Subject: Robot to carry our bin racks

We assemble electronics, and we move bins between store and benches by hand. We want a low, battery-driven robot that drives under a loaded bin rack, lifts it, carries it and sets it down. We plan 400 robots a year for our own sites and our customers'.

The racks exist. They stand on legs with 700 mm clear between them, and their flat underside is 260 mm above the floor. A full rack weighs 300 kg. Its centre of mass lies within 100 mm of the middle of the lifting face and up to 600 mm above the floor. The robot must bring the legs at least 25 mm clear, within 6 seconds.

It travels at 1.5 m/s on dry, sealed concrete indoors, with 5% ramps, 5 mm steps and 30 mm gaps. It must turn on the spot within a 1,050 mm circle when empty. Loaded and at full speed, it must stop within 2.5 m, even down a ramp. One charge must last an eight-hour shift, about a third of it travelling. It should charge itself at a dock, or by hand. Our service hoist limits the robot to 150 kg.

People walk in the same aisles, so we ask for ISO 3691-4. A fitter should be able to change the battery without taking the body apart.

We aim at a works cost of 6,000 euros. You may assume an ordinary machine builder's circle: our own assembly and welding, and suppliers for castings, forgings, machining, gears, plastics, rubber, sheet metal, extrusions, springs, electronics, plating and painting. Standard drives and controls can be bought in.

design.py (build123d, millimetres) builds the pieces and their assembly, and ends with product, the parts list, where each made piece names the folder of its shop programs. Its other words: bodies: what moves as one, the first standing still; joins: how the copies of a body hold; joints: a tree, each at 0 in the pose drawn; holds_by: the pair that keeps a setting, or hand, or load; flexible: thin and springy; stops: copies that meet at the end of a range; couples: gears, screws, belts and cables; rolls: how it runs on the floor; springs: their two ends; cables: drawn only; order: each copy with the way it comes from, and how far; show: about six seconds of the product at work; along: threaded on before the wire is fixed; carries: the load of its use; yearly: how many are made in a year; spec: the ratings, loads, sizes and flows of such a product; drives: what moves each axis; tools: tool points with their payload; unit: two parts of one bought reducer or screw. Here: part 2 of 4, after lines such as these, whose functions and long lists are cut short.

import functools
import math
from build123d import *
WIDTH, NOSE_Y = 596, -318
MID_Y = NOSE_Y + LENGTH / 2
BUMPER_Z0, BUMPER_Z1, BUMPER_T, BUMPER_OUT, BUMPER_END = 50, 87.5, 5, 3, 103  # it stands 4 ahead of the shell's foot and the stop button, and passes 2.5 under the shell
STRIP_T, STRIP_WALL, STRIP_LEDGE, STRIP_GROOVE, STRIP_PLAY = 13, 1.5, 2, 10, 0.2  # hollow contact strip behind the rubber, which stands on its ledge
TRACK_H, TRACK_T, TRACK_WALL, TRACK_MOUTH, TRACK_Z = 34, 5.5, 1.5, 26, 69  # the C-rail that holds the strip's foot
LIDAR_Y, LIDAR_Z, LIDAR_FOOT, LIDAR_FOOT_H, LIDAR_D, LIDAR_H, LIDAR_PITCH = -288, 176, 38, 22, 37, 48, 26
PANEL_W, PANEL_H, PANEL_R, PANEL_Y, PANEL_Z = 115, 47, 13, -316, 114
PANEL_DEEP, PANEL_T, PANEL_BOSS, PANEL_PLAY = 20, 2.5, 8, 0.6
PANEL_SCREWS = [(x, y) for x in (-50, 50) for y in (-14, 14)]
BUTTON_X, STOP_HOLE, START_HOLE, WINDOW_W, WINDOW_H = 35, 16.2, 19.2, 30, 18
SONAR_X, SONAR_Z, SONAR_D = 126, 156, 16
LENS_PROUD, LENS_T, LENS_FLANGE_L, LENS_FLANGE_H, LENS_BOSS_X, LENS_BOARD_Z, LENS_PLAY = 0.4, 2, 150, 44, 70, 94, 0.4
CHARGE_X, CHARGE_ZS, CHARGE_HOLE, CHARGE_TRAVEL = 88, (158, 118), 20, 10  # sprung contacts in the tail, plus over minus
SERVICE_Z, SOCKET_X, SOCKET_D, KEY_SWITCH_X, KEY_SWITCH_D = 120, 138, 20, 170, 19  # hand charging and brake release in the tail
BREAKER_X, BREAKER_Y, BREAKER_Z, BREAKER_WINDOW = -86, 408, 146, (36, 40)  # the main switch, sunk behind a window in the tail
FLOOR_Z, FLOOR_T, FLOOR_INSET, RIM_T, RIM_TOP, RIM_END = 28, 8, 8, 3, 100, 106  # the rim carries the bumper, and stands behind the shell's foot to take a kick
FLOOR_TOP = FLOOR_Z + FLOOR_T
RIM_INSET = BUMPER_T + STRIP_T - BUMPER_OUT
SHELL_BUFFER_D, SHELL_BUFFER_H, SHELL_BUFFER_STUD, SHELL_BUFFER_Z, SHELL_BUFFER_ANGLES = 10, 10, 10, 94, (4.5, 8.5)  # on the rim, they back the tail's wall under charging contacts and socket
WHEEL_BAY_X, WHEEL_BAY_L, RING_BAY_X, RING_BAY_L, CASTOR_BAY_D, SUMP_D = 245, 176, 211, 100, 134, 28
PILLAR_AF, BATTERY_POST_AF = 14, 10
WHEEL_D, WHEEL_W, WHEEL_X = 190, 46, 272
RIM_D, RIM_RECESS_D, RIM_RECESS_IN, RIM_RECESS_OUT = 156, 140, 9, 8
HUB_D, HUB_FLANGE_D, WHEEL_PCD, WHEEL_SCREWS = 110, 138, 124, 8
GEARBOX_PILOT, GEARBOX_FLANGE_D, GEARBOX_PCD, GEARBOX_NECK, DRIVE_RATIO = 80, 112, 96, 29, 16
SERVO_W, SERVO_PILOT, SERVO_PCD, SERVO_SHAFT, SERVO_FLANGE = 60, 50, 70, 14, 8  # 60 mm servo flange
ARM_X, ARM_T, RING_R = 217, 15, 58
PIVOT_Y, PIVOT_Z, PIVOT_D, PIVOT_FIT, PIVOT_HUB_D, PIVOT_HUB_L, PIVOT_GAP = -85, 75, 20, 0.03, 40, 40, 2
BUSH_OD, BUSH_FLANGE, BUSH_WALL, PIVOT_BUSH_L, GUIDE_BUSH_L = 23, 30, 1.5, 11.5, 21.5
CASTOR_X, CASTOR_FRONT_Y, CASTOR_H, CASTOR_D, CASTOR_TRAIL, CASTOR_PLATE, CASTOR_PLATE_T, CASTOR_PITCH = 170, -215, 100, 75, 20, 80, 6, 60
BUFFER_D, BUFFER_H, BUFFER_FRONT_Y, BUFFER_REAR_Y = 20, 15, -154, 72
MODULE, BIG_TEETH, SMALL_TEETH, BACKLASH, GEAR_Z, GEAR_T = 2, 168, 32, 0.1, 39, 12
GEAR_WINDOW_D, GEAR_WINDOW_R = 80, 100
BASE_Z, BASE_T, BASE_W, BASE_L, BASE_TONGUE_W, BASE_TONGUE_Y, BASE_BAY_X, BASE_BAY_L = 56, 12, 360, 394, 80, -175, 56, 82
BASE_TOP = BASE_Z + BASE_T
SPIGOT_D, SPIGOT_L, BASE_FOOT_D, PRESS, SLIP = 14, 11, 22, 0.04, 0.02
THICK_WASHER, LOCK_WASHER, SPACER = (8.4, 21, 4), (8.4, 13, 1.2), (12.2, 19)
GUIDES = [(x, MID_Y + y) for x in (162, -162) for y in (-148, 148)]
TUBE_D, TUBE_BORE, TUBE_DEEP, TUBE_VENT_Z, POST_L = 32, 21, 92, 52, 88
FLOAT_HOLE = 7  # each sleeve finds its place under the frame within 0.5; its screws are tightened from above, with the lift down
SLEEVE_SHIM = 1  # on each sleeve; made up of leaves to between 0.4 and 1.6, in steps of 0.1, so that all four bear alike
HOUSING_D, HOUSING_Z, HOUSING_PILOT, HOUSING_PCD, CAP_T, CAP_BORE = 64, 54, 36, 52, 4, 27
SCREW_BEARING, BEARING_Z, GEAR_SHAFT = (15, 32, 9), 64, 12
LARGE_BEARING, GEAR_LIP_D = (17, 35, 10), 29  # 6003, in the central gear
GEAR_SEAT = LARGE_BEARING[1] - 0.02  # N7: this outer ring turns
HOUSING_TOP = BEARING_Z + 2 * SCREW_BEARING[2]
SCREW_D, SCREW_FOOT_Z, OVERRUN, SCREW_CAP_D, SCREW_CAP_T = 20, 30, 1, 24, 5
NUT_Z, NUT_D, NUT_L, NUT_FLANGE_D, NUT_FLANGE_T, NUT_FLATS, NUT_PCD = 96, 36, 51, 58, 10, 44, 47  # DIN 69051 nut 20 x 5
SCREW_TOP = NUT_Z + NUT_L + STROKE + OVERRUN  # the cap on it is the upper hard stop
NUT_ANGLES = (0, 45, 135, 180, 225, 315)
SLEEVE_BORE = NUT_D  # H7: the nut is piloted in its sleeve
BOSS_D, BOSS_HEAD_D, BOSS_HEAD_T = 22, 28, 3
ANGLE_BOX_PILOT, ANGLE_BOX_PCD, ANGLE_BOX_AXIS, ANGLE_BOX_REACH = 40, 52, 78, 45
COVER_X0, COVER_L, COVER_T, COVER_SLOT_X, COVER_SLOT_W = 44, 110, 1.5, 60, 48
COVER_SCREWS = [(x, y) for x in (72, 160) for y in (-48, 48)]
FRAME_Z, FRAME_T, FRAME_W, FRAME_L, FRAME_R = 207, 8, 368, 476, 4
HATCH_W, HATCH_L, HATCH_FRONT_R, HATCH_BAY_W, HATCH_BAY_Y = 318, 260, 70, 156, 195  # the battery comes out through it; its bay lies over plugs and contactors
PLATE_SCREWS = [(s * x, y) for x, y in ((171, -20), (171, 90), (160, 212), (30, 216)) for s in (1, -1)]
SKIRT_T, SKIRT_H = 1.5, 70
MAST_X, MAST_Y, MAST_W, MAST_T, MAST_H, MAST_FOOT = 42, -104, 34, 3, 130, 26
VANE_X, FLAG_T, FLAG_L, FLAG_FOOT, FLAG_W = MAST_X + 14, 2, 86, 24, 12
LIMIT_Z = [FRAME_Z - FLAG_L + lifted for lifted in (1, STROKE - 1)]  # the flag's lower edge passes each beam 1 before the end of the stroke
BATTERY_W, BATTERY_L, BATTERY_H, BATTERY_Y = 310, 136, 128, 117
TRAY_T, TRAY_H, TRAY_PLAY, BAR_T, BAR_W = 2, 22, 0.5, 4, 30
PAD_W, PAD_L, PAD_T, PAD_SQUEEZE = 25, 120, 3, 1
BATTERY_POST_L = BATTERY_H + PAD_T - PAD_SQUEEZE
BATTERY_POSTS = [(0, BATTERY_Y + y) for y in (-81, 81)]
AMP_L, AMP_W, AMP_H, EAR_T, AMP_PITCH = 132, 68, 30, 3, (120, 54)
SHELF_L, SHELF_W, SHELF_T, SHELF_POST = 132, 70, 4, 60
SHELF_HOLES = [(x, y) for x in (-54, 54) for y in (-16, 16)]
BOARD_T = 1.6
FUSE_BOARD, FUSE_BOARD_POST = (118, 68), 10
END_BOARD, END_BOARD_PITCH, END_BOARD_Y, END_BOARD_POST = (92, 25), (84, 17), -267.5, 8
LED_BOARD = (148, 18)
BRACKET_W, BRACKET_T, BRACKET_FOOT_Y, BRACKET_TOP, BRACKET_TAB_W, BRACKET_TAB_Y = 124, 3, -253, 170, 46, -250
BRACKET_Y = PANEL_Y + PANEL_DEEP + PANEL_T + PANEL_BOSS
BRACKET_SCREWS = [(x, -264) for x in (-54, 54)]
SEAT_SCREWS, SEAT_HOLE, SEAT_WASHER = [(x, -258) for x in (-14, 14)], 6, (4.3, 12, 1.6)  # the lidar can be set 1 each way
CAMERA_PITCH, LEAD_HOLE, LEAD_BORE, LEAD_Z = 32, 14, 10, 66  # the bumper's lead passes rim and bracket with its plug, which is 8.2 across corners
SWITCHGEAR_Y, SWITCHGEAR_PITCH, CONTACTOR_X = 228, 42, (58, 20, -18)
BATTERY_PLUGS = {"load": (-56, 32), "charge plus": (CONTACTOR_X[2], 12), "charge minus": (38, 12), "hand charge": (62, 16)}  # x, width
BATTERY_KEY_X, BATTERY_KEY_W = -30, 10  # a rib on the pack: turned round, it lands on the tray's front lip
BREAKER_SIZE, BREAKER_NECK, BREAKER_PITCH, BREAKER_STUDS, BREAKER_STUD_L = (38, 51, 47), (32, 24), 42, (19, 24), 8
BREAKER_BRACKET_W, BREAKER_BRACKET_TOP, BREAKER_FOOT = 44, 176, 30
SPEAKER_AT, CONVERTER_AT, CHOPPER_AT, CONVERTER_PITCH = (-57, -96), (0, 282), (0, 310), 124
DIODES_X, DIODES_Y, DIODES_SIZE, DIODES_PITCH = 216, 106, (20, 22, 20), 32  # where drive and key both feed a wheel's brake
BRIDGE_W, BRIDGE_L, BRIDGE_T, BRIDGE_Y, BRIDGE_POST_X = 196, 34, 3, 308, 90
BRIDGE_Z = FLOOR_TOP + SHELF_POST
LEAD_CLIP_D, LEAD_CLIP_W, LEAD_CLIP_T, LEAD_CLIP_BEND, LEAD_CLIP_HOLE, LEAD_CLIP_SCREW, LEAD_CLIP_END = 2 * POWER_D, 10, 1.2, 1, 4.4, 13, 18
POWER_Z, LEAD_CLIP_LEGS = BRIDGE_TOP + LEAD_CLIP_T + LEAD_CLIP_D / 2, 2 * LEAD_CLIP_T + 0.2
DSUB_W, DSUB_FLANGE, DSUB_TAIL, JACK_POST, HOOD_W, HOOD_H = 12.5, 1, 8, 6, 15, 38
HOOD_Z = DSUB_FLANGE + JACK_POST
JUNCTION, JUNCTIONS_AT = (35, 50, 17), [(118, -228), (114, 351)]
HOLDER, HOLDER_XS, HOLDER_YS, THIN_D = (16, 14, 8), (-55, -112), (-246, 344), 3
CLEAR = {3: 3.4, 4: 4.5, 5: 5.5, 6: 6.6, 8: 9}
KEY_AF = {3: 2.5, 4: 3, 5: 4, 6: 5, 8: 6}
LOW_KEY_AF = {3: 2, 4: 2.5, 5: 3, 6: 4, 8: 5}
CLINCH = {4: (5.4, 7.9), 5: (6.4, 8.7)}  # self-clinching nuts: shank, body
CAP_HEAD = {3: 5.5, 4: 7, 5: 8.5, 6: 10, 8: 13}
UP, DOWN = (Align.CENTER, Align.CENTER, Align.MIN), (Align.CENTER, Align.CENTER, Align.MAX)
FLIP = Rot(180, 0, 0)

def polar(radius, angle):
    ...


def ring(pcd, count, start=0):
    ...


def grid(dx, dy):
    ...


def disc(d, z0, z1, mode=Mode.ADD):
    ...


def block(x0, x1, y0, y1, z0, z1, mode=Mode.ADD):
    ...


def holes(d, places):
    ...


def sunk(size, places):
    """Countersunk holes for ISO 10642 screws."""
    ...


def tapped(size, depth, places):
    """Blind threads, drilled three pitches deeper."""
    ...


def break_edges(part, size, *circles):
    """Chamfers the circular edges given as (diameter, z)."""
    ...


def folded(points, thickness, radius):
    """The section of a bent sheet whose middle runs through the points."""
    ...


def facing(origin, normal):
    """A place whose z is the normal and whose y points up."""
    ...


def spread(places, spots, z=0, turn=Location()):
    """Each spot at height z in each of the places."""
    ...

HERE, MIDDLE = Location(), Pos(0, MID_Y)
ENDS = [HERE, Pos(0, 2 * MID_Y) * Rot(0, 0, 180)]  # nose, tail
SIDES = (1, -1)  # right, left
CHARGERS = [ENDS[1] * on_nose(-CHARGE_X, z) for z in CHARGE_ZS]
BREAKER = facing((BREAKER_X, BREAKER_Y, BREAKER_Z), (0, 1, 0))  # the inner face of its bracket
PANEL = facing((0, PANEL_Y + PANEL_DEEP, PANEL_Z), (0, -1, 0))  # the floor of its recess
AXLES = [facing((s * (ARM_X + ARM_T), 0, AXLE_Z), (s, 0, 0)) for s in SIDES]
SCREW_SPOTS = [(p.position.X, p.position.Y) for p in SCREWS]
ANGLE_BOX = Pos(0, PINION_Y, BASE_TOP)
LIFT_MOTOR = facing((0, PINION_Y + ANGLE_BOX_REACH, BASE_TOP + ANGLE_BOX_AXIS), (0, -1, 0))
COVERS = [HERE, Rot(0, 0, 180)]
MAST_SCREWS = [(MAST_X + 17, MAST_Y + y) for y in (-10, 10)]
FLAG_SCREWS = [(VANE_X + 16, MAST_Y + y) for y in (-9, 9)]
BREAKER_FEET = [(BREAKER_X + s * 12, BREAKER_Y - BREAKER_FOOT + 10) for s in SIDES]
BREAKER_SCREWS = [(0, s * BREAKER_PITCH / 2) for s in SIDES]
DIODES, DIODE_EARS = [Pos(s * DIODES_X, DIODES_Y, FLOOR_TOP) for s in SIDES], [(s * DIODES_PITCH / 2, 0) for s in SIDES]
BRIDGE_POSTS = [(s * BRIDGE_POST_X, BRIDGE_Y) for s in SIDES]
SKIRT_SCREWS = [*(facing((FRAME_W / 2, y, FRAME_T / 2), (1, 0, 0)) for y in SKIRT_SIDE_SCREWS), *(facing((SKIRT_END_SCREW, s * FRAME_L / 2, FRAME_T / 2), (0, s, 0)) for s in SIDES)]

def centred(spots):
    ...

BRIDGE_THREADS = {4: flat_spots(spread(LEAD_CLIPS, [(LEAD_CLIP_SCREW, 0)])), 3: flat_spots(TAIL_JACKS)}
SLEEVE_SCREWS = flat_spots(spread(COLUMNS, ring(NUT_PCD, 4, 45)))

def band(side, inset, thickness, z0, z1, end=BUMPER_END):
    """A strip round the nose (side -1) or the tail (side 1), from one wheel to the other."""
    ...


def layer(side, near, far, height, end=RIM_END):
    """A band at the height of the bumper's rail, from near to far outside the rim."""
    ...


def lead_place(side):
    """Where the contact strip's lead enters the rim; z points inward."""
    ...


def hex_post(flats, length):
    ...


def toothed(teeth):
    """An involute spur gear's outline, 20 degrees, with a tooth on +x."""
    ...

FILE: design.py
def make_central_gear():
    with BuildPart() as gear:
        extrude(toothed(BIG_TEETH), GEAR_T, dir=(0, 0, 1))
        holes(GEAR_WINDOW_D, ring(2 * GEAR_WINDOW_R, 6))
        Hole(GEAR_LIP_D / 2)
        disc(GEAR_SEAT, 0, LARGE_BEARING[2], Mode.SUBTRACT)
        break_edges(gear, 0.5, (GEAR_SEAT, 0))
    return gear.part


KEYS = {GEAR_SHAFT: (4, 1.8), SERVO_SHAFT: (5, 2.3)}  # DIN 6885 by shaft: key width, depth in the hub


def small_gear(bore):
    with BuildPart() as gear:
        extrude(toothed(SMALL_TEETH), GEAR_T, dir=(0, 0, 1))
        Hole(bore / 2)
        break_edges(gear, 0.4, (bore, 0), (bore, GEAR_T))
        width, depth = KEYS[bore]
        block(0, bore / 2 + depth, -width / 2, width / 2, 0, GEAR_T, Mode.SUBTRACT)
    return gear.part


def make_screw_gear():
    return small_gear(GEAR_SHAFT)


def make_pinion():
    return small_gear(SERVO_SHAFT)


def make_gear_spacer():
    with BuildPart() as spacer:
        disc(SPACER[1], 0, BEARING_Z - GEAR_Z - GEAR_T)
        Hole(SPACER[0] / 2)
    return spacer.part


BOSS_END, CLIP_D, CLIP_W = GEAR_Z - 3, 16.2, 1.1  # groove for a DIN 471 circlip 17 x 1


def make_centre_boss():
    with BuildPart() as boss:
        journal, shoulder = LARGE_BEARING[0], GEAR_Z + LARGE_BEARING[2]
        disc(BOSS_HEAD_D, BASE_TOP - BOSS_HEAD_T, BASE_TOP)
        disc(BOSS_D + PRESS, shoulder, BASE_TOP - BOSS_HEAD_T)
        disc(journal, GEAR_Z, shoulder)
        disc(CLIP_D, GEAR_Z - CLIP_W, GEAR_Z)
        disc(journal, BOSS_END, GEAR_Z - CLIP_W)
        break_edges(boss, 0.5, (journal, BOSS_END), (BOSS_D + PRESS, shoulder), (BOSS_HEAD_D, BASE_TOP))
    return boss.part


def make_bearing_housing():
    with BuildPart() as housing:
        disc(HOUSING_D, BASE_TOP, HOUSING_TOP)
        disc(HOUSING_PILOT - SLIP, HOUSING_Z, BASE_TOP)
        Hole(CAP_BORE / 2)
        disc(SCREW_BEARING[1], BEARING_Z, HOUSING_TOP, Mode.SUBTRACT)
        break_edges(housing, 0.5, (HOUSING_D, HOUSING_TOP), (HOUSING_PILOT - SLIP, HOUSING_Z), (SCREW_BEARING[1], HOUSING_TOP))
        holes(CLEAR[5], ring(HOUSING_PCD, 4, 45))
    return housing.part


def make_bearing_cap():
    """Tapped for screws from below, so that no head stands under the ball nut."""
    with BuildPart() as cap:
        disc(HOUSING_D, 0, CAP_T)
        Hole(CAP_BORE / 2)
        holes(5, ring(HOUSING_PCD, 4, 45))
    return cap.part


def make_screw_cap():
    with BuildPart() as cap:
        disc(SCREW_CAP_D, 0, SCREW_CAP_T)
        sunk(6, [(0, 0, SCREW_CAP_T)])
    return cap.part


SLEEVE_L = FRAME_Z - SLEEVE_SHIM - NUT_Z - NUT_FLANGE_T
NUT_SCREWS = [polar(NUT_PCD / 2, a + 90) for a in NUT_ANGLES]


def make_nut_sleeve():
    with BuildPart() as sleeve:
        disc(NUT_FLANGE_D, 0, SLEEVE_L)
        Hole(SLEEVE_BORE / 2)
        break_edges(sleeve, 0.5, *[(d, z) for d in (NUT_FLANGE_D, SLEEVE_BORE) for z in (0, SLEEVE_L)])
        tapped(6, 14, spread([HERE], NUT_SCREWS, 0, FLIP) + spread([HERE], ring(NUT_PCD, 4, 45), SLEEVE_L))
    return sleeve.part


def make_sleeve_shim():
    with BuildPart() as shim:
        disc(NUT_FLANGE_D, 0, SLEEVE_SHIM)
        Hole(SLEEVE_BORE / 2)
        holes(CLEAR[6], ring(NUT_PCD, 4, 45))
    return shim.part


TUBE_L = FRAME_Z - OVERRUN - BUSH_WALL - BASE_TOP  # its bush is the lower hard stop


def make_guide_tube():
    with BuildPart() as tube:
        disc(TUBE_D, 0, TUBE_L)
        disc(SPIGOT_D - SLIP, -SPIGOT_L, 0)
        disc(TUBE_BORE, TUBE_L - TUBE_DEEP, TUBE_L, Mode.SUBTRACT)
        disc(BUSH_OD, TUBE_L - GUIDE_BUSH_L, TUBE_L, Mode.SUBTRACT)
        break_edges(tube, 0.5, (TUBE_D, TUBE_L), (SPIGOT_D - SLIP, -SPIGOT_L))
        break_edges(tube, 1, (BUSH_OD, TUBE_L))
        tapped(8, 20, [Pos(0, 0, -SPIGOT_L) * FLIP])
        with Locations(facing((TUBE_D / 2, 0, TUBE_VENT_Z), (1, 0, 0))):  # vent
            Cylinder(1.5, TUBE_D / 2, align=DOWN, mode=Mode.SUBTRACT)
    return tube.part


def make_guide_post():
    with BuildPart() as post:
        disc(PIVOT_D - PIVOT_FIT, -POST_L, 0)
        chamfer(post.edges().filter_by(GeomType.CIRCLE), 0.8)
        tapped(8, 15, [HERE])
    return post.part


def make_gear_cover():
    with BuildPart() as cover:
        with BuildSketch():
            with Locations((COVER_X0, 0)):
                RectangleRounded(BASE_W / 2 - COVER_X0, COVER_L, 8, align=(Align.MIN, Align.CENTER))
            with Locations((COVER_SLOT_X, 0)):  # the drive motor dips into it
                RectangleRounded(BASE_W, COVER_SLOT_W, 4, align=(Align.MIN, Align.CENTER), mode=Mode.SUBTRACT)
        extrude(amount=COVER_T)
        holes(CLEAR[3], COVER_SCREWS)
    return cover.part


def make_lift_frame():
    with BuildSketch() as hatch:
        Rectangle(HATCH_W, HATCH_L)
        fillet(hatch.vertices().group_by(Axis.Y)[-1], 6)
        fillet(hatch.vertices().group_by(Axis.Y)[0], HATCH_FRONT_R)
    with BuildPart() as frame:
        with BuildSketch():
            RectangleRounded(FRAME_W, FRAME_L, FRAME_R)
            add(hatch.sketch, mode=Mode.SUBTRACT)
            RectangleRounded(HATCH_BAY_W, HATCH_BAY_Y, 6, align=(Align.CENTER, Align.MIN), mode=Mode.SUBTRACT)
            with Locations((0, -208)):
                RectangleRounded(FRAME_W - 60, 24, 10, mode=Mode.SUBTRACT)
        extrude(amount=FRAME_T)
        holes(SCREW_CAP_D + 2, centred(SCREW_SPOTS))
        holes(8, PLATE_SCREWS)
        holes(4, centred(FLAG_SCREWS))
        holes(FLOAT_HOLE, centred(SLEEVE_SCREWS))
        holes(CLEAR[8], centred(GUIDES))
        tapped(4, 9, [turn * p for turn in COVERS for p in SKIRT_SCREWS])
    return frame.part


def make_lift_skirt():
    with BuildPart() as skirt:
        x, y = (FRAME_W + SKIRT_T) / 2, (FRAME_L + SKIRT_T) / 2
        section = folded([(0.5, -y), (x, -y), (x, y), (0.5, y)], SKIRT_T, FRAME_R - 1)
        extrude(Pos(0, 0, FRAME_T) * section, SKIRT_H, dir=(0, 0, -1))
        with Locations(*SKIRT_SCREWS):
            Cylinder(CLEAR[4] / 2, 4 * SKIRT_T, mode=Mode.SUBTRACT)
    return skirt.part


LIMIT_SCREWS = [(-6, s * 8) for s in SIDES]
LIMITS = [facing((MAST_X + MAST_T, MAST_Y, z), (1, 0, 0)) for z in LIMIT_Z]


def make_switch_mast():
    with BuildPart() as mast:
        x, z = MAST_X + MAST_T / 2, BASE_TOP + MAST_T / 2
        section = folded([(MAST_X + MAST_FOOT, z), (x, z), (x, BASE_TOP + MAST_H)], MAST_T, MAST_T)
        extrude(Pos(0, MAST_Y) * (Plane.XZ * section), MAST_W / 2, both=True)
        holes(CLEAR[4], MAST_SCREWS)
        holes(3, spread(LIMITS, LIMIT_SCREWS))
    return mast.part


def make_flag():
    with BuildPart() as flag:
        z = FRAME_Z - FLAG_T / 2
        section = folded([(VANE_X + FLAG_FOOT, z), (VANE_X, z), (VANE_X, FRAME_Z - FLAG_L)], FLAG_T, FLAG_T)
        extrude(Pos(0, MAST_Y) * (Plane.XZ * section), MAST_W / 2, both=True)
        block(VANE_X - FLAG_T, VANE_X + FLAG_T, MAST_Y - MAST_W, MAST_Y + MAST_W / 2 - FLAG_W, FRAME_Z - FLAG_L, FRAME_Z - 14, Mode.SUBTRACT)
        holes(CLEAR[4], spread([HERE], FLAG_SCREWS, FRAME_Z))
    return flag.part


# ---- Trays, brackets and boards
def make_battery_tray():
    with BuildPart() as tray:
        x, y, reach = BATTERY_W / 2 + TRAY_PLAY, BATTERY_L / 2 + TRAY_PLAY, BATTERY_POSTS[1][1] - BATTERY_Y
        block(TRAY_T - x, x - TRAY_T, TRAY_T - y, y - TRAY_T, 0, TRAY_T)
        block(-9, 9, -reach - 8, reach + 8, 0, TRAY_T)  # ears under the posts
        lip = lambda at: folded([(at - 2 * TRAY_T, TRAY_T / 2), (at + TRAY_T / 2, TRAY_T / 2), (at + TRAY_T / 2, TRAY_H)], TRAY_T, TRAY_T)
        for turn in COVERS:
            extrude(turn * (Plane.XZ * lip(x)), y - 8, both=True)
        for turn, left in zip(COVERS, (BATTERY_KEY_X - BATTERY_KEY_W, -18)):  # the rear lip leaves room for the pack's rib
            for start, end in ((10 - x, left), (18, x - 10)):
                extrude(turn * Pos(start, 0) * (Plane.YZ * lip(y)), end - start, dir=Plane(turn).x_dir)
        holes(CLEAR[5], [(0, -reach), (0, reach)])
    return tray.part


def make_battery_post():
    return hex_post(BATTERY_POST_AF, BATTERY_POST_L)


def make_battery_bar():
    with BuildPart() as bar:
        reach = BATTERY_POSTS[1][1] - BATTERY_Y
        with BuildSketch():
            RectangleRounded(BAR_W, 2 * reach + 18, 6)
        extrude(amount=BAR_T)
        holes(CLEAR[5], [(0, -reach), (0, reach)])
    return bar.part


def make_shelf():
    with BuildPart() as shelf:
        with BuildSketch():
            RectangleRounded(SHELF_L, SHELF_W, 5)
            with GridLocations(20, 0, 4, 1):  # air rises through it
                SlotOverall(40, 8, rotation=90, mode=Mode.SUBTRACT)
        extrude(amount=SHELF_T)
        holes(CLEAR[4], grid(*AMP_PITCH))
        holes(4, SHELF_HOLES)
    return shelf.part


def make_lead_bridge():
    """Holds the power leads down under the lift's skirt, shields them from the chopper, and carries the tail shell's socket."""
    with BuildPart() as bridge:
        with BuildSketch(Plane.XY.offset(BRIDGE_Z)):
            with Locations((0, BRIDGE_Y)):
                RectangleRounded(BRIDGE_W, BRIDGE_L, 5)
        extrude(amount=BRIDGE_T)
        holes(CLEAR[4], BRIDGE_POSTS)
        for size, spots in BRIDGE_THREADS.items():
            holes(size, spots)
    return bridge.part


UPRIGHT = facing((0, BRACKET_Y + BRACKET_T, PANEL_Z), (0, 1, 0))  # the back of the sensor bracket
CAMERA_SCREWS = [(0, s * CAMERA_PITCH / 2) for s in SIDES]
END_BOARD_SCREWS = [(x, END_BOARD_Y + y) for x, y in grid(*END_BOARD_PITCH)]


def make_sensor_bracket():
    with BuildPart() as bracket:
        y, low, high = BRACKET_Y + BRACKET_T / 2, FLOOR_TOP + BRACKET_T / 2, BRACKET_TOP - BRACKET_T / 2
        section = folded([(BRACKET_FOOT_Y, low), (y, low), (y, high), (BRACKET_TAB_Y, high)], BRACKET_T, BRACKET_T)
        extrude(Plane.YZ * section, BRACKET_W / 2, both=True)
        with BuildSketch(Plane.XZ):
            half = [(BRACKET_W / 2, FLOOR_Z), (BRACKET_W / 2, PANEL_Z + 24), (BRACKET_TAB_W / 2, BRACKET_TOP - 18), (BRACKET_TAB_W / 2, BRACKET_TOP + 1)]
            Polygon(*half, *[(-x, z) for x, z in half[::-1]], align=None)
        extrude(amount=-NOSE_Y, mode=Mode.INTERSECT)
        with BuildSketch(Plane(UPRIGHT)):
            RectangleRounded(WINDOW_W + 1, WINDOW_H + 1, 3)
            with Locations((BUTTON_X, 0), (-BUTTON_X, 0)):
                Circle(14.5)
            with Locations(*PANEL_SCREWS):
                Circle(CLEAR[3] / 2)
            with Locations(*CAMERA_SCREWS):
                Circle(3 / 2)
            with Locations((0, LEAD_Z - PANEL_Z)):
                Circle(LEAD_HOLE / 2)
        extrude(amount=-BRACKET_T, mode=Mode.SUBTRACT)
        for d, spots, z in ((CLEAR[5], BRACKET_SCREWS, FLOOR_TOP), (3, END_BOARD_SCREWS, FLOOR_TOP), (CLINCH[4][0], SEAT_SCREWS, BRACKET_TOP - BRACKET_T)):
            with Locations(*spots):
                disc(d, z, z + BRACKET_T, Mode.SUBTRACT)
    return bracket.part


LIDAR_SCREWS = [(x, LIDAR_Y + y) for x, y in grid(LIDAR_PITCH, LIDAR_PITCH)]


def make_lidar_seat():
    with BuildPart() as seat:
        with BuildSketch(Plane.XY.offset(BRACKET_TOP)):
            with Locations((0, BRACKET_TAB_Y)):
                RectangleRounded(BRACKET_TAB_W, BRACKET_TAB_Y - LIDAR_Y + LIDAR_FOOT / 2, 5, align=(Align.CENTER, Align.MAX))
        extrude(amount=LIDAR_Z - BRACKET_TOP)
        holes(SEAT_HOLE, spread([HERE], SEAT_SCREWS, LIDAR_Z))
        sunk(3, spread([HERE], LIDAR_SCREWS, BRACKET_TOP, FLIP))
    return seat.part


def make_breaker_bracket():
    with BuildPart() as bracket:
        y, low = BREAKER_Y + BRACKET_T / 2, FLOOR_TOP + BRACKET_T / 2
        section = folded([(BREAKER_Y - BREAKER_FOOT, low), (y, low), (y, BREAKER_BRACKET_TOP)], BRACKET_T, BRACKET_T)
        extrude(Pos(BREAKER_X, 0) * (Plane.YZ * section), BREAKER_BRACKET_W / 2, both=True)
        with BuildSketch(Plane(BREAKER)):
            RectangleRounded(BREAKER_NECK[0] + 1, BREAKER_NECK[1] + 1, 1.5)
            with Locations(*BREAKER_SCREWS):
                Circle(CLEAR[3] / 2)
        extrude(amount=BRACKET_T, mode=Mode.SUBTRACT)
        holes(CLEAR[5], BREAKER_FEET)
    return bracket.part


# A charge contact stands 4 to 6 ahead of the bumper and gives way until it lies behind it; its spring presses with 13 to 35 N
CONTACT_D, CONTACT_T, CONTACT_CROWN, CONTACT_STEM, CONTACT_STUD, CONTACT_PLAY = 24, 3, 1.2, 10, 12, 0.1
COLLAR_D, COLLAR_T, COLLAR_L, COLLAR_POCKET_D, COLLAR_POCKET_Z = 32, 2, 26, 14, -10
CONTACT_Z = COLLAR_T + CHARGE_TRAVEL
CONTACT_L = CONTACT_Z + COLLAR_L
SPRING_WIRE, SPRING_D, SPRING_COILS, SPRING_FREE, SPRING_L = 1.2, 13, 5, 28, CONTACT_Z - COLLAR_POCKET_Z
CROWN_R = (CONTACT_D ** 2 / 4 + CONTACT_CROWN ** 2) / (2 * CONTACT_CROWN)
CONTACT_WASHER = (8.4, 16, 1.6)
TERMINALS = [c * Pos(0, 0, -COLLAR_L - CONTACT_WASHER[2]) * Rot(0, 180, turn) for c, turn in zip(CHARGERS, (0, 180))]


def make_charge_contact():
    with BuildPart() as contact:
        with BuildSketch(Plane.XZ):
            with BuildLine():
                edge = (CONTACT_D / 2, CONTACT_T - CONTACT_CROWN)
                Polyline((0, CONTACT_T), (0, 0), (CONTACT_D / 2, 0), edge)
                RadiusArc((0, CONTACT_T), edge, CROWN_R)
            make_face()
        revolve(axis=Axis.Z)
        disc(CONTACT_STEM - CONTACT_PLAY, -CONTACT_L, 0)
        disc(8, -CONTACT_L - CONTACT_STUD, -CONTACT_L)  # M8
        break_edges(contact, 1, (8, -CONTACT_L - CONTACT_STUD))
    return contact.part


def make_contact_collar():
    with BuildPart() as collar:
        disc(COLLAR_D, 0, COLLAR_T)
        disc(CHARGE_HOLE, -COLLAR_L, 0)  # M20 x 1.5
        Hole(CONTACT_STEM / 2)
        disc(COLLAR_POCKET_D, COLLAR_POCKET_Z, COLLAR_T, Mode.SUBTRACT)
        break_edges(collar, 0.5, (COLLAR_D, COLLAR_T), (COLLAR_POCKET_D, COLLAR_T), (CONTACT_STEM, COLLAR_POCKET_Z))
        break_edges(collar, 1, (CHARGE_HOLE, -COLLAR_L))
    return collar.part


def make_contact_spring():
    return make_ring(SPRING_D - 2 * SPRING_WIRE, SPRING_D, SPRING_L)


def board(size, d, spots):
    with BuildPart() as pcb:
        with BuildSketch():
            RectangleRounded(*size, 2)
        extrude(amount=BOARD_T)
        holes(d, spots)
    return pcb.part


LED_BOARD_SCREWS = [(s * LENS_BOSS_X, 0) for s in SIDES]


def make_led_board():
    return board(LED_BOARD, 3.2, LED_BOARD_SCREWS)


def make_end_board():
    return board(END_BOARD, 3.2, grid(*END_BOARD_PITCH))


def make_fuse_board():
    return board(FUSE_BOARD, 4.3, SHELF_HOLES)


# ---- Bought: fasteners and bearings
FASTENERS = {
    "Castor screw": ("ISO4762", 8, 16), "Keeper screw": ("ISO7380", 5, 8), "Gearbox screw": ("ISO4762", 6, 25), "Motor screw": ("ISO4762", 4, 16),
    "Wheel screw": ("ISO4762", 6, 40), "Housing screw": ("ISO10642", 5, 30), "Nut screw": ("ISO4762", 6, 20), "Sleeve screw": ("ISO7380", 6, 20),
    "Post screw": ("ISO7380", 8, 20), "Tube screw": ("ISO4762", 8, 20), "Base screw": ("ISO4762", 8, 45), "Angle gearbox screw": ("ISO10642", 5, 20),
    "Pinion screw": ("ISO7380", 5, 12), "End screw": ("ISO10642", 6, 12), "Cover screw": ("ISO7380", 3, 8), "Plate screw": ("ISO10642", 8, 25), "Skirt screw": ("ISO7380", 4, 8),
    "Flag screw": ("ISO7380", 4, 8), "Mast screw": ("ISO4762", 4, 12), "Limit screw": ("ISO4762", 3, 6), "Rail screw": ("ISO7380", 5, 12),
    "Pillar screw": ("ISO10642", 5, 16), "Shell screw": ("ISO7380", 5, 12), "Battery post screw": ("ISO10642", 5, 25), "Bar screw": ("ISO7380", 5, 12),
    "Switchgear screw": ("ISO4762", 4, 12), "Converter screw": ("ISO4762", 4, 8), "Shelf screw": ("ISO7380", 4, 10), "Module screw": ("ISO4762", 4, 8),
    "Fuse board screw": ("ISO7380", 4, 6), "End board screw": ("ISO7380", 3, 6), "Bracket screw": ("ISO4762", 5, 10), "Seat screw": ("ISO4762", 4, 14),
    "Lidar screw": ("ISO10642", 3, 12), "Camera screw": ("ISO4762", 3, 6), "Panel screw": ("TAPPING", 2.9, 9.5), "LED board screw": ("TAPPING", 2.9, 9.5),
    "Well screw": ("ISO7380", 4, 20), "Breaker screw": ("ISO7380", 3, 8), "Bumper rail screw": ("ISO7380", 4, 6), "Lead clip screw": ("ISO7380", 4, 6),
    "Plug screw": ("ISO4762", 3, 6), "Diode screw": ("ISO4762", 4, 8),
}


@functools.cache
def make_screw(kind, d, length):
    with BuildPart() as screw:
        disc(d, -length, 0)
        chamfer(screw.edges().group_by(Axis.Z)[0], 0.1 * d)
        if kind == "ISO10642":
            top = 0
            Cone(d / 2, 1.12 * d, 0.62 * d, align=DOWN)
        else:
            head, top = {"ISO4762": (CAP_HEAD.get(d), d), "ISO7380": (1.75 * d if d > 5 else 1.9 * d, 0.55 * d), "TAPPING": (5.5, 2.4)}[kind]
            disc(head, 0, top)
            fillet(screw.edges().group_by(Axis.Z)[-1], 0.1 * d if kind == "ISO4762" else 0.8 * top)
        with BuildSketch(Plane.XY.offset(top)):
            if kind == "TAPPING":
                Rectangle(2.8, 0.7)
                Rectangle(0.7, 2.8)
            else:
                RegularPolygon((KEY_AF if kind == "ISO4762" else LOW_KEY_AF)[d] / 2, 6, major_radius=False)
        extrude(amount=-0.55 * d if kind == "ISO4762" else -0.35 * d, mode=Mode.SUBTRACT)
    return screw.part


@functools.cache
def make_ring(bore, outside, height):
    """Washers, and the rings of bearings."""
    with BuildPart() as part:
        disc(outside, 0, height)
        Hole(bore / 2)
    return part.part


def make_inner_ring(bore, outside, width):
    return make_ring(bore, bore + 0.32 * (outside - bore), width)

def make_outer_ring(bore, outside, width):
    """With the balls, cage and seals"""
    with BuildPart() as outer:
        add(make_ring(bore + 0.32 * (outside - bore) + 0.1, outside, width))
        break_edges(outer, 0.3, (outside, 0), (outside, width))
        for z in (0, width - 0.4):  # the seals lie below its faces
            disc(outside - 0.3 * (outside - bore), z, z + 0.4, Mode.SUBTRACT)
    return outer.part


def make_nut(d, flats, height):
    with BuildPart() as nut:
        with BuildSketch():
            RegularPolygon(flats / 2, 6, major_radius=False)
            Circle(d / 2, mode=Mode.SUBTRACT)
        extrude(amount=height)
    return nut.part


def make_clinch_nut(d):
    with BuildPart() as nut:
        disc(CLINCH[d][0], -0.9, 0)
        disc(CLINCH[d][1], 0, 2)
        Hole(d / 2)
    return nut.part


LOCK_NUT, LOCK_NUT_PITCH = (10, 18, 7.6), 0.75


def make_lock_nut():
    with BuildPart() as nut:
        add(make_ring(*LOCK_NUT))
        with PolarLocations(LOCK_NUT[1] / 2, 4):
            block(-1.5, 1, -1.5, 1.5, 0, LOCK_NUT[2], Mode.SUBTRACT)
    return nut.part


def make_standoff(d, flats, length, stud):
    with BuildPart() as post:
        with BuildSketch():
            RegularPolygon(flats / 2, 6, major_radius=False)
        extrude(amount=length)
        disc(d, -stud, 0)
        disc(d, length - min(length - 2, 2 * d), length, Mode.SUBTRACT)
    return post.part


def make_bush(length):
    with BuildPart() as bush:
        disc(BUSH_FLANGE, 0, BUSH_WALL)
        disc(BUSH_OD, BUSH_WALL - length, 0)
        Hole(PIVOT_D / 2)
        break_edges(bush, 0.4, (BUSH_OD, BUSH_WALL - length))
    return bush.part


KEY_B = 4  # width
KEY_H = 4  # height
KEY_L = 10  # length over the round ends
KEY_CHAMFER = 0.2  # chamfer of the long edges


def make_gear_key():
    with BuildPart() as key:
        with BuildSketch():
            SlotOverall(KEY_L, KEY_B)
        extrude(amount=KEY_H)
        chamfer(key.faces().sort_by(Axis.Z)[0].edges() + key.faces().sort_by(Axis.Z)[-1].edges(), KEY_CHAMFER)
    return key.part


def keyed(shaft, z, length=KEY_L, mode=Mode.ADD):
    """A DIN 6885 key on the +x side of a shaft, or its seat."""
    width, depth = KEYS[shaft]
    with BuildSketch(Plane.YZ.offset(shaft / 2 + depth - 0.3 - width)) as outline:
        with Locations((0, z)):
            SlotOverall(length, width, rotation=90)
    extrude(outline.sketch, width, mode=mode)


def make_pinion_key():
    with BuildPart() as part:
        keyed(SERVO_SHAFT, GEAR_Z + GEAR_T / 2)
    return part.part


def make_circlip():
    with BuildPart() as clip:
        with BuildSketch():
            with Locations((0, 0.5)):
                Circle(CLIP_D / 2 + 1.8)
            with Locations((-2.5, -10), (2.5, -10)):
                Circle(2.2)
                Circle(0.85, mode=Mode.SUBTRACT)
            Circle(CLIP_D / 2, mode=Mode.SUBTRACT)
            Rectangle(1, 15, align=(Align.CENTER, Align.MAX), mode=Mode.SUBTRACT)
        extrude(amount=1)
    return clip.part


def make_buffer():
    with BuildPart() as buffer:
        disc(BUFFER_D, 0, BUFFER_H)
        disc(6, -FLOOR_T, 0)
    return buffer.part


def make_shell_buffer():
    with BuildPart() as buffer:
        disc(SHELL_BUFFER_D, 0, SHELL_BUFFER_H)
        disc(4, -SHELL_BUFFER_STUD, 0)
    return buffer.part


def make_floor_plug():
    with BuildPart() as plug:
        disc(SUMP_D + 4, -1, 0)
        disc(SUMP_D - 0.2, 0, FLOOR_T)
        with Locations((0, 0, FLOOR_T)):  # its barb
            Cone(SUMP_D / 2 + 0.5, SUMP_D / 2 - 0.4, 1.6, align=UP)
        disc(SUMP_D - 2.4, 0, 2 * FLOOR_T, Mode.SUBTRACT)
    return plug.part


# ---- Bought: drives
SHAFT_L, ROTOR_D, PLUG_H, PLUG_Z = 28, 30, 9, -26


def make_servo(length):
    """Stator, brake and encoder; the flange's face lies at z = 0, the plugs are on +y."""
    with BuildPart() as case:
        with BuildSketch():
            RectangleRounded(SERVO_W, SERVO_W, 4)
        extrude(amount=-length)
        with BuildSketch(Plane.XY.offset(-SERVO_FLANGE)):
            with GridLocations(SERVO_W, SERVO_W, 2, 2):
                RectangleRounded(21, 21, 4)
        extrude(amount=-length, mode=Mode.SUBTRACT)
        for z in (22 - length, 52 - length):  # seams of encoder cover and brake
            with BuildSketch(Plane.XY.offset(z)):
                Rectangle(SERVO_W + 2, SERVO_W + 2)
                Rectangle(SERVO_W - 1, SERVO_W - 1, mode=Mode.SUBTRACT)
            extrude(amount=1, mode=Mode.SUBTRACT)
        disc(SERVO_PILOT - SLIP, 0, 3)
        block(-13, 13, SERVO_W / 2, SERVO_W / 2 + PLUG_H, PLUG_Z - 18, PLUG_Z + 9)
        disc(SERVO_SHAFT + 0.1, 12 - length, 3, Mode.SUBTRACT)
        disc(ROTOR_D + 1, 55 - length, -12, Mode.SUBTRACT)
        holes(CLEAR[4], ring(SERVO_PCD, 4, 45))
    return case.part


def make_rotor(length):
    with BuildPart() as rotor:
        disc(SERVO_SHAFT, 13 - length, SHAFT_L)
        disc(ROTOR_D, 55.2 - length, -12.2)
        keyed(SERVO_SHAFT, SHAFT_L - 11, 18)
    return rotor.part


def motor_seat(place):
    """The side of a gearbox that takes a servo, and the room for its coupling."""
    with Locations(place):
        disc(SERVO_PILOT, 0, 4, Mode.SUBTRACT)
        disc(ROTOR_D + 0.2, 0, SHAFT_L + 6.2, Mode.SUBTRACT)
        with Locations(*ring(SERVO_PCD, 4, 45)):
            disc(4, 0, 11, Mode.SUBTRACT)


def make_input(length):
    """A gearbox's keyed coupling and first pinion."""
    with BuildPart() as shaft:
        disc(ROTOR_D, 4.2, SHAFT_L + 6)
        disc(12, SHAFT_L + 6, length)
        disc(SERVO_SHAFT, 0, SHAFT_L + 0.5, Mode.SUBTRACT)
        width, depth = KEYS[SERVO_SHAFT]
        block(0, SERVO_SHAFT / 2 + depth, -width / 2, width / 2, 0, SHAFT_L, Mode.SUBTRACT)
    return shaft.part


WHEEL_Z = WHEEL_X - ARM_X - ARM_T  # along the axle, from the rocker's outer face
WHEEL_SEAT, CARRIER_T, CARRIER_END = WHEEL_Z - WHEEL_W / 2 + RIM_RECESS_IN, 13, 52


def make_hub_carrier():
    with BuildPart() as carrier:
        disc(GEARBOX_PILOT - SLIP, -GEARBOX_NECK, CARRIER_END)
        disc(GEARBOX_FLANGE_D, 0, CARRIER_T)
        disc(GEARBOX_PILOT + 10, 34, 44)  # the pair of wheel bearings
        holes(6, ring(GEARBOX_PCD, 6))
        Hole(6.1)
        motor_seat(Pos(0, 0, -GEARBOX_NECK))
    return carrier.part


def make_hub_housing():
    with BuildPart() as hub:
        top = WHEEL_Z + WHEEL_W / 2 - 5
        disc(HUB_FLANGE_D, CARRIER_T + 1, WHEEL_SEAT)
        disc(HUB_D - 2 * SLIP, WHEEL_SEAT, top)
        disc(HUB_D - 26, top, top + 3)  # end cover
        break_edges(hub, 1, (HUB_D - 2 * SLIP, top), (HUB_D - 26, top + 3))
        disc(GEARBOX_PILOT + 0.1, 0, CARRIER_END + 1, Mode.SUBTRACT)
        disc(GEARBOX_PILOT + 10.1, 33.9, 44.1, Mode.SUBTRACT)
        holes(6, ring(WHEEL_PCD, WHEEL_SCREWS))
        with Locations(*ring(44, 8, 22.5)):
            disc(6, top + 1, top + 3, Mode.SUBTRACT)
    return hub.part


def make_angle_box():
    with BuildPart() as case:
        half = SERVO_W / 2
        block(-half, half, -half, ANGLE_BOX_REACH, ANGLE_BOX_AXIS - half, ANGLE_BOX_AXIS + half)
        fillet(case.edges().filter_by(Axis.Y).group_by(Axis.Z)[-1], 4)
        disc(SERVO_W - 0.4, 0, ANGLE_BOX_AXIS - half)
        disc(ANGLE_BOX_PILOT - SLIP, -3, 0)
        disc(17.1, -3, ANGLE_BOX_AXIS + 8, Mode.SUBTRACT)
        disc(30.2, 9.9, 40.1, Mode.SUBTRACT)
        with Locations(*ring(ANGLE_BOX_PCD, 4, 45)):
            disc(5, 0, 11, Mode.SUBTRACT)
        motor_seat(ANGLE_BOX.inverse() * LIFT_MOTOR)
        with Locations(ANGLE_BOX.inverse() * LIFT_MOTOR):
            disc(12.2, 0, ANGLE_BOX_REACH, Mode.SUBTRACT)
    return case.part


def make_angle_output():
    with BuildPart() as shaft:
        disc(SERVO_SHAFT, GEAR_Z + 0.5, GEAR_Z + GEAR_T)
        disc(17, GEAR_Z + GEAR_T, BASE_TOP + ANGLE_BOX_AXIS + 7)
        disc(30, BASE_TOP + 10, BASE_TOP + 40)
        disc(5, GEAR_Z, GEAR_Z + 14, Mode.SUBTRACT)
        keyed(SERVO_SHAFT, GEAR_Z + GEAR_T / 2, mode=Mode.SUBTRACT)
    return shaft.part


def make_ball_screw():
    """Its ball track is drawn plain"""
    with BuildPart() as screw:
        steps = ((LOCK_NUT[0], SCREW_FOOT_Z), (GEAR_SHAFT, GEAR_Z + 0.5), (SCREW_BEARING[0], BEARING_Z + 1), (SCREW_D, HOUSING_TOP))
        for d, z in steps:
            disc(d, z, SCREW_TOP)
        break_edges(screw, 0.4, (SCREW_D, SCREW_TOP), *steps[:3])
        keyed(GEAR_SHAFT, GEAR_Z + GEAR_T / 2, mode=Mode.SUBTRACT)
        disc(6, SCREW_TOP - 13, SCREW_TOP, Mode.SUBTRACT)
    return screw.part


def make_ball_nut():
    with BuildPart() as nut:
        with BuildSketch():
            Circle(NUT_FLANGE_D / 2)
            Rectangle(NUT_FLATS, NUT_FLANGE_D, mode=Mode.INTERSECT)
        extrude(amount=NUT_FLANGE_T)
        disc(NUT_D - SLIP, 0, NUT_L)
        break_edges(nut, 0.5, (NUT_D - SLIP, NUT_L))
        Hole(SCREW_D / 2)
        holes(CLEAR[6], NUT_SCREWS)
    return nut.part


CROWN_Z, CASTOR_WEB, CASTOR_TREAD = -20, 12, 17


def make_castor_plate():
    with BuildPart() as plate:
        with BuildSketch():
            RectangleRounded(CASTOR_PLATE, CASTOR_PLATE, 6)
        extrude(amount=-CASTOR_PLATE_T)
        disc(60, -11, -CASTOR_PLATE_T)  # upper race
        disc(14, -16, -11)  # king pin
        disc(22, -18, -16)
        holes(CLEAR[8], grid(CASTOR_PITCH, CASTOR_PITCH))
    return plate.part


CASTOR_AXLE = (0, CASTOR_TRAIL, CASTOR_D / 2 - CASTOR_H)


def make_castor_fork():
    with BuildPart() as fork:
        disc(62, CROWN_Z, -11.05)
        with BuildSketch(Plane.YZ):
            Polygon((-26, CROWN_Z), (CASTOR_TRAIL - 14, CASTOR_AXLE[2]), (CASTOR_TRAIL + 14, CASTOR_AXLE[2]), (29, CROWN_Z), align=None)
            with Locations(CASTOR_AXLE[1:]):
                Circle(14)
                Circle(6.05, mode=Mode.SUBTRACT)
        extrude(amount=CASTOR_WEB / 2, both=True)
        disc(14.1, -16, -11, Mode.SUBTRACT)
        disc(22.2, -18.1, -15.95, Mode.SUBTRACT)
    return fork.part


def make_castor_wheels():
    with BuildPart() as wheels:
        inner, outer = CASTOR_WEB / 2 + 0.5, CASTOR_WEB / 2 + 0.5 + CASTOR_TREAD
        disc(CASTOR_D, inner, outer)
        disc(CASTOR_D, -outer, -inner)
        fillet(wheels.edges().filter_by(GeomType.CIRCLE), 3)
        disc(CASTOR_D - 22, outer - 3, outer, Mode.SUBTRACT)
        disc(CASTOR_D - 22, -outer, 3 - outer, Mode.SUBTRACT)
        disc(12, -outer, outer)
    return wheels.part


# ---- Bought: electrics
def module(length, width, height, ear_length, ear_width, spots, offset=0):
    """A case on a plate with ears; offset moves the case across its ears."""
    with BuildPart() as case:
        block(-length / 2, length / 2, offset - width / 2, offset + width / 2, 0, EAR_T + height)
        fillet(case.edges().filter_by(Axis.Z), 2)
        block(-ear_length / 2, ear_length / 2, -ear_width / 2, ear_width / 2, 0, EAR_T)
        holes(CLEAR[4], spots)
    return case.part


AMP_PLUGS = {"motor": (-40, 0), "encoder": (-20, 0), "safety": (0, -14), "control": (20, -14), "power": (40, 0)}
AMP_PLUG_Z, MODULE_L, CONTROLLER_H, TALL_MODULE_H, CONVERTER_H = FLOOR_TOP + EAR_T + AMP_H + 5, 98, 44, 80, 50
AMP_END_PLUGS, AMP_END_X, AMP_END_Z = {"logic": 1, "brake": -1}, 57, 19
ANTENNAS, JACKS, JACK = [(x, -12) for x in (20, 40)], {"lidar": (6, -16), "camera": (28, 16)}, (12, 9, 10)  # two RJ45 jacks in the controller's top, with 50 free above them


def make_servo_drive():
    with BuildPart() as amp:
        add(module(AMP_L - 26, AMP_W, AMP_H, AMP_L, AMP_W, grid(*AMP_PITCH)))
        with Locations(*[(x, y, EAR_T + AMP_H) for x, y in AMP_PLUGS.values()]):
            Box(16, 12, 10, align=UP)
        with Locations(*[(s * (AMP_END_X - 4), 0, AMP_END_Z) for s in AMP_END_PLUGS.values()]):
            Box(8, 12, 10)
    return amp.part


def make_main_controller():
    with BuildPart() as case:
        add(module(MODULE_L, AMP_W, CONTROLLER_H, 116, 44, SHELF_HOLES))
        top = EAR_T + CONTROLLER_H
        with Locations(*[(x, 0) for x in range(-42, -5, 6)]):  # cooling ribs
            block(-1.5, 1.5, -AMP_W, AMP_W, top - 4, top, Mode.SUBTRACT)
        with Locations(*ANTENNAS):
            disc(6, top - 6, top, Mode.SUBTRACT)
        with Locations(*[(x, y, top) for x, y in JACKS.values()]):
            Box(*JACK, align=DOWN, mode=Mode.SUBTRACT)
            block(-2, 2, 0, JACK[1] / 2 + 2, -JACK[2], 0, Mode.SUBTRACT)  # for the plug's latch
    return case.part


def make_antenna():
    with BuildPart() as antenna:
        disc(9, 0, 44)
        fillet(antenna.edges().group_by(Axis.Z)[-1], 3)
        disc(6, -5, 0)
    return antenna.part


EARS = [(s * SHELF_HOLES[-1][0], 0) for s in SIDES]


def make_safety_controller():
    return module(MODULE_L, 36, TALL_MODULE_H, 116, 12, EARS, 1)


def make_ethernet_switch():
    return module(MODULE_L, 26, TALL_MODULE_H, 116, 12, EARS)


def make_converter():
    return module(CONVERTER_PITCH - 12, 28, CONVERTER_H, CONVERTER_PITCH + 10, 14, [(s * CONVERTER_PITCH / 2, 0) for s in SIDES])


def make_brake_chopper():
    return module(CONVERTER_PITCH - 12, 22, CONVERTER_H, CONVERTER_PITCH + 10, 14, [(s * CONVERTER_PITCH / 2, 0) for s in SIDES])


def make_brake_diodes():
    return module(*DIODES_SIZE, DIODES_PITCH + 10, 12, DIODE_EARS)


def make_speaker():
    with BuildPart() as speaker:
        add(module(46, 42, 26, 66, 14, [(s * 28, 0) for s in SIDES]))
        with GridLocations(5, 0, 6, 1):
            block(-1, 1, -14, 14, EAR_T + 24, EAR_T + 26, Mode.SUBTRACT)
    return speaker.part


SWITCHGEAR_EARS, CONTACTOR_H, STUD_Y = [(0, s * SWITCHGEAR_PITCH / 2) for s in SIDES], 45, 8


def make_contactor():
    with BuildPart() as contactor:
        block(-8, 8, -26, 26, 0, EAR_T)
        disc(34, 0, CONTACTOR_H)
        with Locations((0, STUD_Y), (0, -STUD_Y)):
            disc(6, CONTACTOR_H, CONTACTOR_H + 11)
        holes(CLEAR[4], SWITCHGEAR_EARS)
    return contactor.part


def make_breaker():
    with BuildPart() as breaker:
        Box(*BREAKER_SIZE, align=DOWN)
        with BuildSketch():
            RectangleRounded(*BREAKER_NECK, 1)
        extrude(amount=BRACKET_T + 1)
        block(-12, 12, 1, 7, BRACKET_T + 1, 15)  # lever, with a hole for a lock-out hasp
        holes(4, [Location((0, 0, 10), (90, 0, 0))])
        with Locations(*grid(*BREAKER_STUDS)):
            disc(5, -BREAKER_SIZE[2] - BREAKER_STUD_L, -BREAKER_SIZE[2])
        with Locations(*BREAKER_SCREWS):
            disc(3, -7, 0, Mode.SUBTRACT)
    return breaker.part


SERVICE_L = 28


def make_charge_socket():
    with BuildPart() as socket:
        disc(SOCKET_D + 6, 0, 4)
        break_edges(socket, 1, (SOCKET_D + 6, 4))
        disc(SOCKET_D, -SERVICE_L, 0)
        with BuildSketch(Plane.XY.offset(4)):  # keyed, with four sunk poles
            Circle(8.5)
            Circle(7, mode=Mode.SUBTRACT)
            with Locations((0, 6.5)):
                Rectangle(2, 2)
            with PolarLocations(4, 4, 45):
                Circle(1.3)
        extrude(amount=-10, mode=Mode.SUBTRACT)
    return socket.part


def make_key_switch():
    with BuildPart() as switch:
        disc(KEY_SWITCH_D + 3, 0, 3)
        break_edges(switch, 1, (KEY_SWITCH_D + 3, 3))
        disc(KEY_SWITCH_D, -SERVICE_L, 0)
        block(-1, 1, -4, 4, -12, 3, Mode.SUBTRACT)
    return switch.part


BATTERY_Z = BASE_TOP + TRAY_T
BATTERY_PLUG_Z, BATTERY_PLUG_Y = 180, BATTERY_Y + BATTERY_L / 2 + 14


def make_battery():
    with BuildPart() as pack:
        Box(BATTERY_W, BATTERY_L, BATTERY_H, align=UP)
        fillet(pack.edges(), 4)
        z = BATTERY_PLUG_Z - BATTERY_Z
        for x, width in BATTERY_PLUGS.values():
            block(x - width / 2, x + width / 2, BATTERY_L / 2, BATTERY_PLUG_Y - BATTERY_Y, z - 8, z + 8)
        block(BATTERY_KEY_X - BATTERY_KEY_W / 2, BATTERY_KEY_X + BATTERY_KEY_W / 2, BATTERY_L / 2, BATTERY_L / 2 + 5, 4, TRAY_H + 8)
        with Locations((BATTERY_W / 4, 0), (-BATTERY_W / 4, 0)):  # sunk grips
            block(-35, 35, -48, 48, BATTERY_H - 30, BATTERY_H, Mode.SUBTRACT)
            block(-9, 9, -48, 48, BATTERY_H - 8, BATTERY_H)
    return pack.part


def make_battery_pad():
    with BuildPart() as pad:
        Box(PAD_W, PAD_L, PAD_T, align=DOWN)
    return pad.part


def make_limit_switch():
    with BuildPart() as switch:
        block(-11, -1, -12, 12, 0, EAR_T)
        block(-11, 14, -4, 4, 0, 19)
        block(2, 14, -4, 4, 8, 14, Mode.SUBTRACT)
        holes(CLEAR[3], LIMIT_SCREWS)
    return switch.part


def make_lidar():
    with BuildPart() as lidar:
        with BuildSketch():
            RectangleRounded(LIDAR_FOOT, LIDAR_FOOT, 3)
        extrude(amount=LIDAR_FOOT_H)
        disc(LIDAR_D, LIDAR_FOOT_H, LIDAR_H)
        fillet(lidar.edges().group_by(Axis.Z)[-1], 3)
        with BuildSketch(Plane.XY.offset(LIDAR_FOOT_H + 6)):  # its window
            Circle(LIDAR_D)
            Circle(LIDAR_D / 2 - 0.5, mode=Mode.SUBTRACT)
        extrude(amount=12, mode=Mode.SUBTRACT)
        with Locations(*grid(LIDAR_PITCH, LIDAR_PITCH)):
            disc(3, 0, 8, Mode.SUBTRACT)
    return lidar.part


UPRIGHT_Z, CAMERA_BACK, CAMERA_ELBOW = -PANEL_T - PANEL_BOSS - BRACKET_T, -26, 8  # from the floor of the panel's recess


def make_camera():
    with BuildPart() as camera:
        with BuildSketch(Plane.XY.offset(-1)):
            RectangleRounded(WINDOW_W - 0.6, WINDOW_H - 0.6, 2.7)
        extrude(amount=CAMERA_BACK + 1)
        block(-6, 6, -20, 20, UPRIGHT_Z - EAR_T, UPRIGHT_Z)
        with Locations((0, 0, CAMERA_BACK)):  # its fixed lead leaves upward
            Box(CAMERA_ELBOW, CAMERA_ELBOW, CAMERA_ELBOW, align=DOWN)
        holes(CLEAR[3], CAMERA_SCREWS)
        with Locations((-7, 0), (7, 0)):
            disc(8, -1.5, 0, Mode.SUBTRACT)
    return camera.part


def make_stop_body():
    with BuildPart() as body:
        disc(20, 0, 5)
        fillet(body.edges().group_by(Axis.Z)[-1], 1.2)
        disc(16, -9.5, 0)
        disc(13.4, 0, 5, Mode.SUBTRACT)
    return body.part


def make_stop_head():
    with BuildPart() as head:
        disc(30, 9.5, 21)
        fillet(head.edges().group_by(Axis.Z)[-1], 6)
        fillet(head.edges().group_by(Axis.Z)[0], 1.5)
        disc(13.2, 4, 10)
    return head.part


def make_stop_contacts():
    with BuildPart() as contacts:
        block(-10, 10, -10, 10, -15.5, -9.5)
        fillet(contacts.edges().filter_by(Axis.Z), 2)
        with GridLocations(8.8, 0, 2, 1):
            block(-4.2, 4.2, -9, 9, -28, -15.5)
        with GridLocations(8.8, 13, 2, 2):
            block(-1.4, 1.4, -0.25, 0.25, -34, -28)
    return contacts.part


def make_push_button():
    with BuildPart() as button:
        disc(24, 0, 8)
        disc(16, 8, 11)
        break_edges(button, 1.5, (24, 8), (16, 11))
        disc(19, -16, 0)
        disc(17, -30, -16)
        with GridLocations(4.75, 0, 3, 1):
            block(-0.25, 0.25, -1.4, 1.4, -37, -30)
    return button.part


SONAR_L = 24


def make_sonar():
    with BuildPart() as sonar:
        disc(20, 0, 1.5)
        break_edges(sonar, 0.6, (20, 1.5))
        disc(SONAR_D, -SONAR_L, 0)
        with BuildSketch(Plane.XY.offset(0.3)):  # the gap round its membrane
            Circle(8.4)
            Circle(7.2, mode=Mode.SUBTRACT)
        extrude(amount=2, mode=Mode.SUBTRACT)
    return sonar.part


def contact_strip(side):
    """A hollow profile whose foot snaps behind the rail's lips; its face carries the bumper and gives until it meets them."""
    neck, face, sole = TRACK_MOUTH - 2 * STRIP_PLAY, STRIP_T - STRIP_WALL, BUMPER_Z0 - STRIP_LEDGE
    with BuildPart() as strip:
        add(layer(side, TRACK_WALL, TRACK_T - TRACK_WALL, TRACK_H - 2 * TRACK_WALL - 2 * STRIP_PLAY))
        add(layer(side, TRACK_WALL, STRIP_T, neck))
        add(band(side, RIM_INSET - STRIP_T, STRIP_WALL, sole, BUMPER_Z1, RIM_END))
        add(band(side, RIM_INSET - STRIP_T - STRIP_LEDGE, STRIP_LEDGE, sole, BUMPER_Z0, RIM_END))
        add(layer(side, 0, TRACK_T - TRACK_WALL, STRIP_GROOVE), mode=Mode.SUBTRACT)  # over the screws' heads
        add(layer(side, TRACK_T, face, neck - 2 * STRIP_WALL), mode=Mode.SUBTRACT)  # its switch and end plugs are left out
        with Locations(lead_place(side)):  # the lead's outlet lines the holes in rail and rim
            disc(LEAD_HOLE - 1, TRACK_WALL / 2 - TRACK_T, RIM_T + 1)
    return strip.part


def make_grommet():
    with BuildPart() as grommet:
        disc(LEAD_HOLE + 1.6, -BRACKET_T - 1.5, 1.5)
        fillet(grommet.edges().filter_by(GeomType.CIRCLE), 0.8)
        disc(LEAD_HOLE + 4, -BRACKET_T, 0, Mode.SUBTRACT)
        disc(LEAD_HOLE, -BRACKET_T, 0)
        Hole(LEAD_BORE / 2)
    return grommet.part


def make_ring_terminal():
    with BuildPart() as lug:
        disc(15, 0, 1)
        block(-3, 3, 0, 18, 0, 1)
        with Locations(Location((0, 15, 3), (90, 0, 0))):
            Cylinder(3, 8)
        Hole(8.4 / 2)
    return lug.part


def make_lead_clip():
    """A P-clip, drawn closed; the leads run along y, and the screw stands at +x."""
    r, bend, upper = (LEAD_CLIP_D + LEAD_CLIP_T) / 2, LEAD_CLIP_BEND + LEAD_CLIP_T / 2, LEAD_CLIP_LEGS - LEAD_CLIP_T / 2
    middle = r + LEAD_CLIP_T / 2
    fall = math.degrees(math.asin((middle - upper - bend) / (r + bend)))
    knee = polar(r + bend, fall)[0]
    with BuildPart() as clip:
        with BuildLine(Plane.XZ) as path:
            Line((LEAD_CLIP_END, LEAD_CLIP_T / 2), (0, LEAD_CLIP_T / 2))
            CenterArc((0, middle), r, -90, -270 - fall)
            CenterArc((knee, upper + bend), bend, 180 - fall, 90 + fall)
            Line((knee, upper), (LEAD_CLIP_END, upper))
        with BuildSketch(Plane((LEAD_CLIP_END, 0, LEAD_CLIP_T / 2), x_dir=(0, 1, 0), z_dir=(-1, 0, 0))):
            Rectangle(LEAD_CLIP_W, LEAD_CLIP_T)
        sweep(path=path.line)
        holes(LEAD_CLIP_HOLE, [(LEAD_CLIP_SCREW, 0)])
        fillet(clip.edges().filter_by(Axis.Z).group_by(Axis.X)[-1], 0.4 * LEAD_CLIP_W)
    return clip.part


def dee(pitch, grow=0):
    """The keyed outline of a D-sub socket, IEC 60807-3."""
    with BuildSketch() as outline:
        Trapezoid(pitch - 8 + 2 * grow, 7.9 + 2 * grow, 80)
        fillet(outline.vertices(), 2.4 + grow)
    return outline.face()


def dsub_flange(pitch, z, thickness):
    with BuildSketch(Plane.XY.offset(z)) as flange:
        RectangleRounded(pitch + 6, DSUB_W, 1)
        with GridLocations(pitch, 0, 2, 1):
            Circle(3.1 / 2, mode=Mode.SUBTRACT)
    extrude(flange.sketch, thickness)


def make_shell_socket(pitch):
    with BuildPart() as socket:
        dsub_flange(pitch, 0, DSUB_FLANGE)
        extrude(dee(pitch), HOOD_Z, dir=(0, 0, 1))  # the inserts meet face to face; their pins are left out
        extrude(dee(pitch, 0.4), DSUB_TAIL, dir=(0, 0, -1))
    return socket.part


def make_shell_plug(pitch):
    with BuildPart() as hood:
        with BuildSketch(Plane.XY.offset(HOOD_Z)):
            RectangleRounded(pitch - 8, HOOD_W, 3)
        extrude(amount=HOOD_H)
        dsub_flange(pitch, HOOD_Z, EAR_T)
        extrude(Pos(0, 0, HOOD_Z) * dee(pitch, 0.5), JACK_POST - 0.4, dir=(0, 0, -1))
        extrude(Pos(0, 0, HOOD_Z) * dee(pitch, 0.1), JACK_POST, dir=(0, 0, -1), mode=Mode.SUBTRACT)
    return hood.part


def make_junction_box():
    with BuildPart() as box:
        with BuildSketch():
            RectangleRounded(*JUNCTION[:2], 3)
        extrude(amount=-JUNCTION[2])
    return box.part


def make_lead_holder():
    with BuildPart() as holder:
        Box(*HOLDER[:2], 2, align=DOWN)
        Box(HOLDER[0] / 2, HOLDER[1] - 4, HOLDER[2], align=DOWN)
        with BuildSketch(Plane.YZ):
            with Locations((0, -HOLDER[2] / 2)):
                SlotOverall(2 * THIN_D + 0.6, THIN_D + 0.4)
        extrude(amount=HOLDER[0], both=True, mode=Mode.SUBTRACT)
    return holder.part


def at(spots, z, turn=HERE):
    return spread([HERE], spots, z, turn)


def upright(x, y=0):
    """Stands a plate that is drawn flat along the robot, from x to the right."""
    return facing((x, y, 0), (1, 0, 0))


def across(y):
    """Stands a plate that is drawn flat across the robot, from y forward."""
    return facing((0, y, 0), (0, -1, 0))


def ends(*places):
    return [end * place for end in ENDS for place in places]


def screws(name, places):
    return [place * make_screw(*FASTENERS[name]) for place in places]


def copies(piece, places):
    return [place * piece for place in places]


if __name__ == "__main__":
    stop, start = PANEL * Pos(BUTTON_X, 0), PANEL * Pos(-BUTTON_X, 0)
    wheels = [axle * Pos(0, 0, WHEEL_Z) for axle in AXLES]
    platform = Pos(0, MID_Y, FRAME_Z)
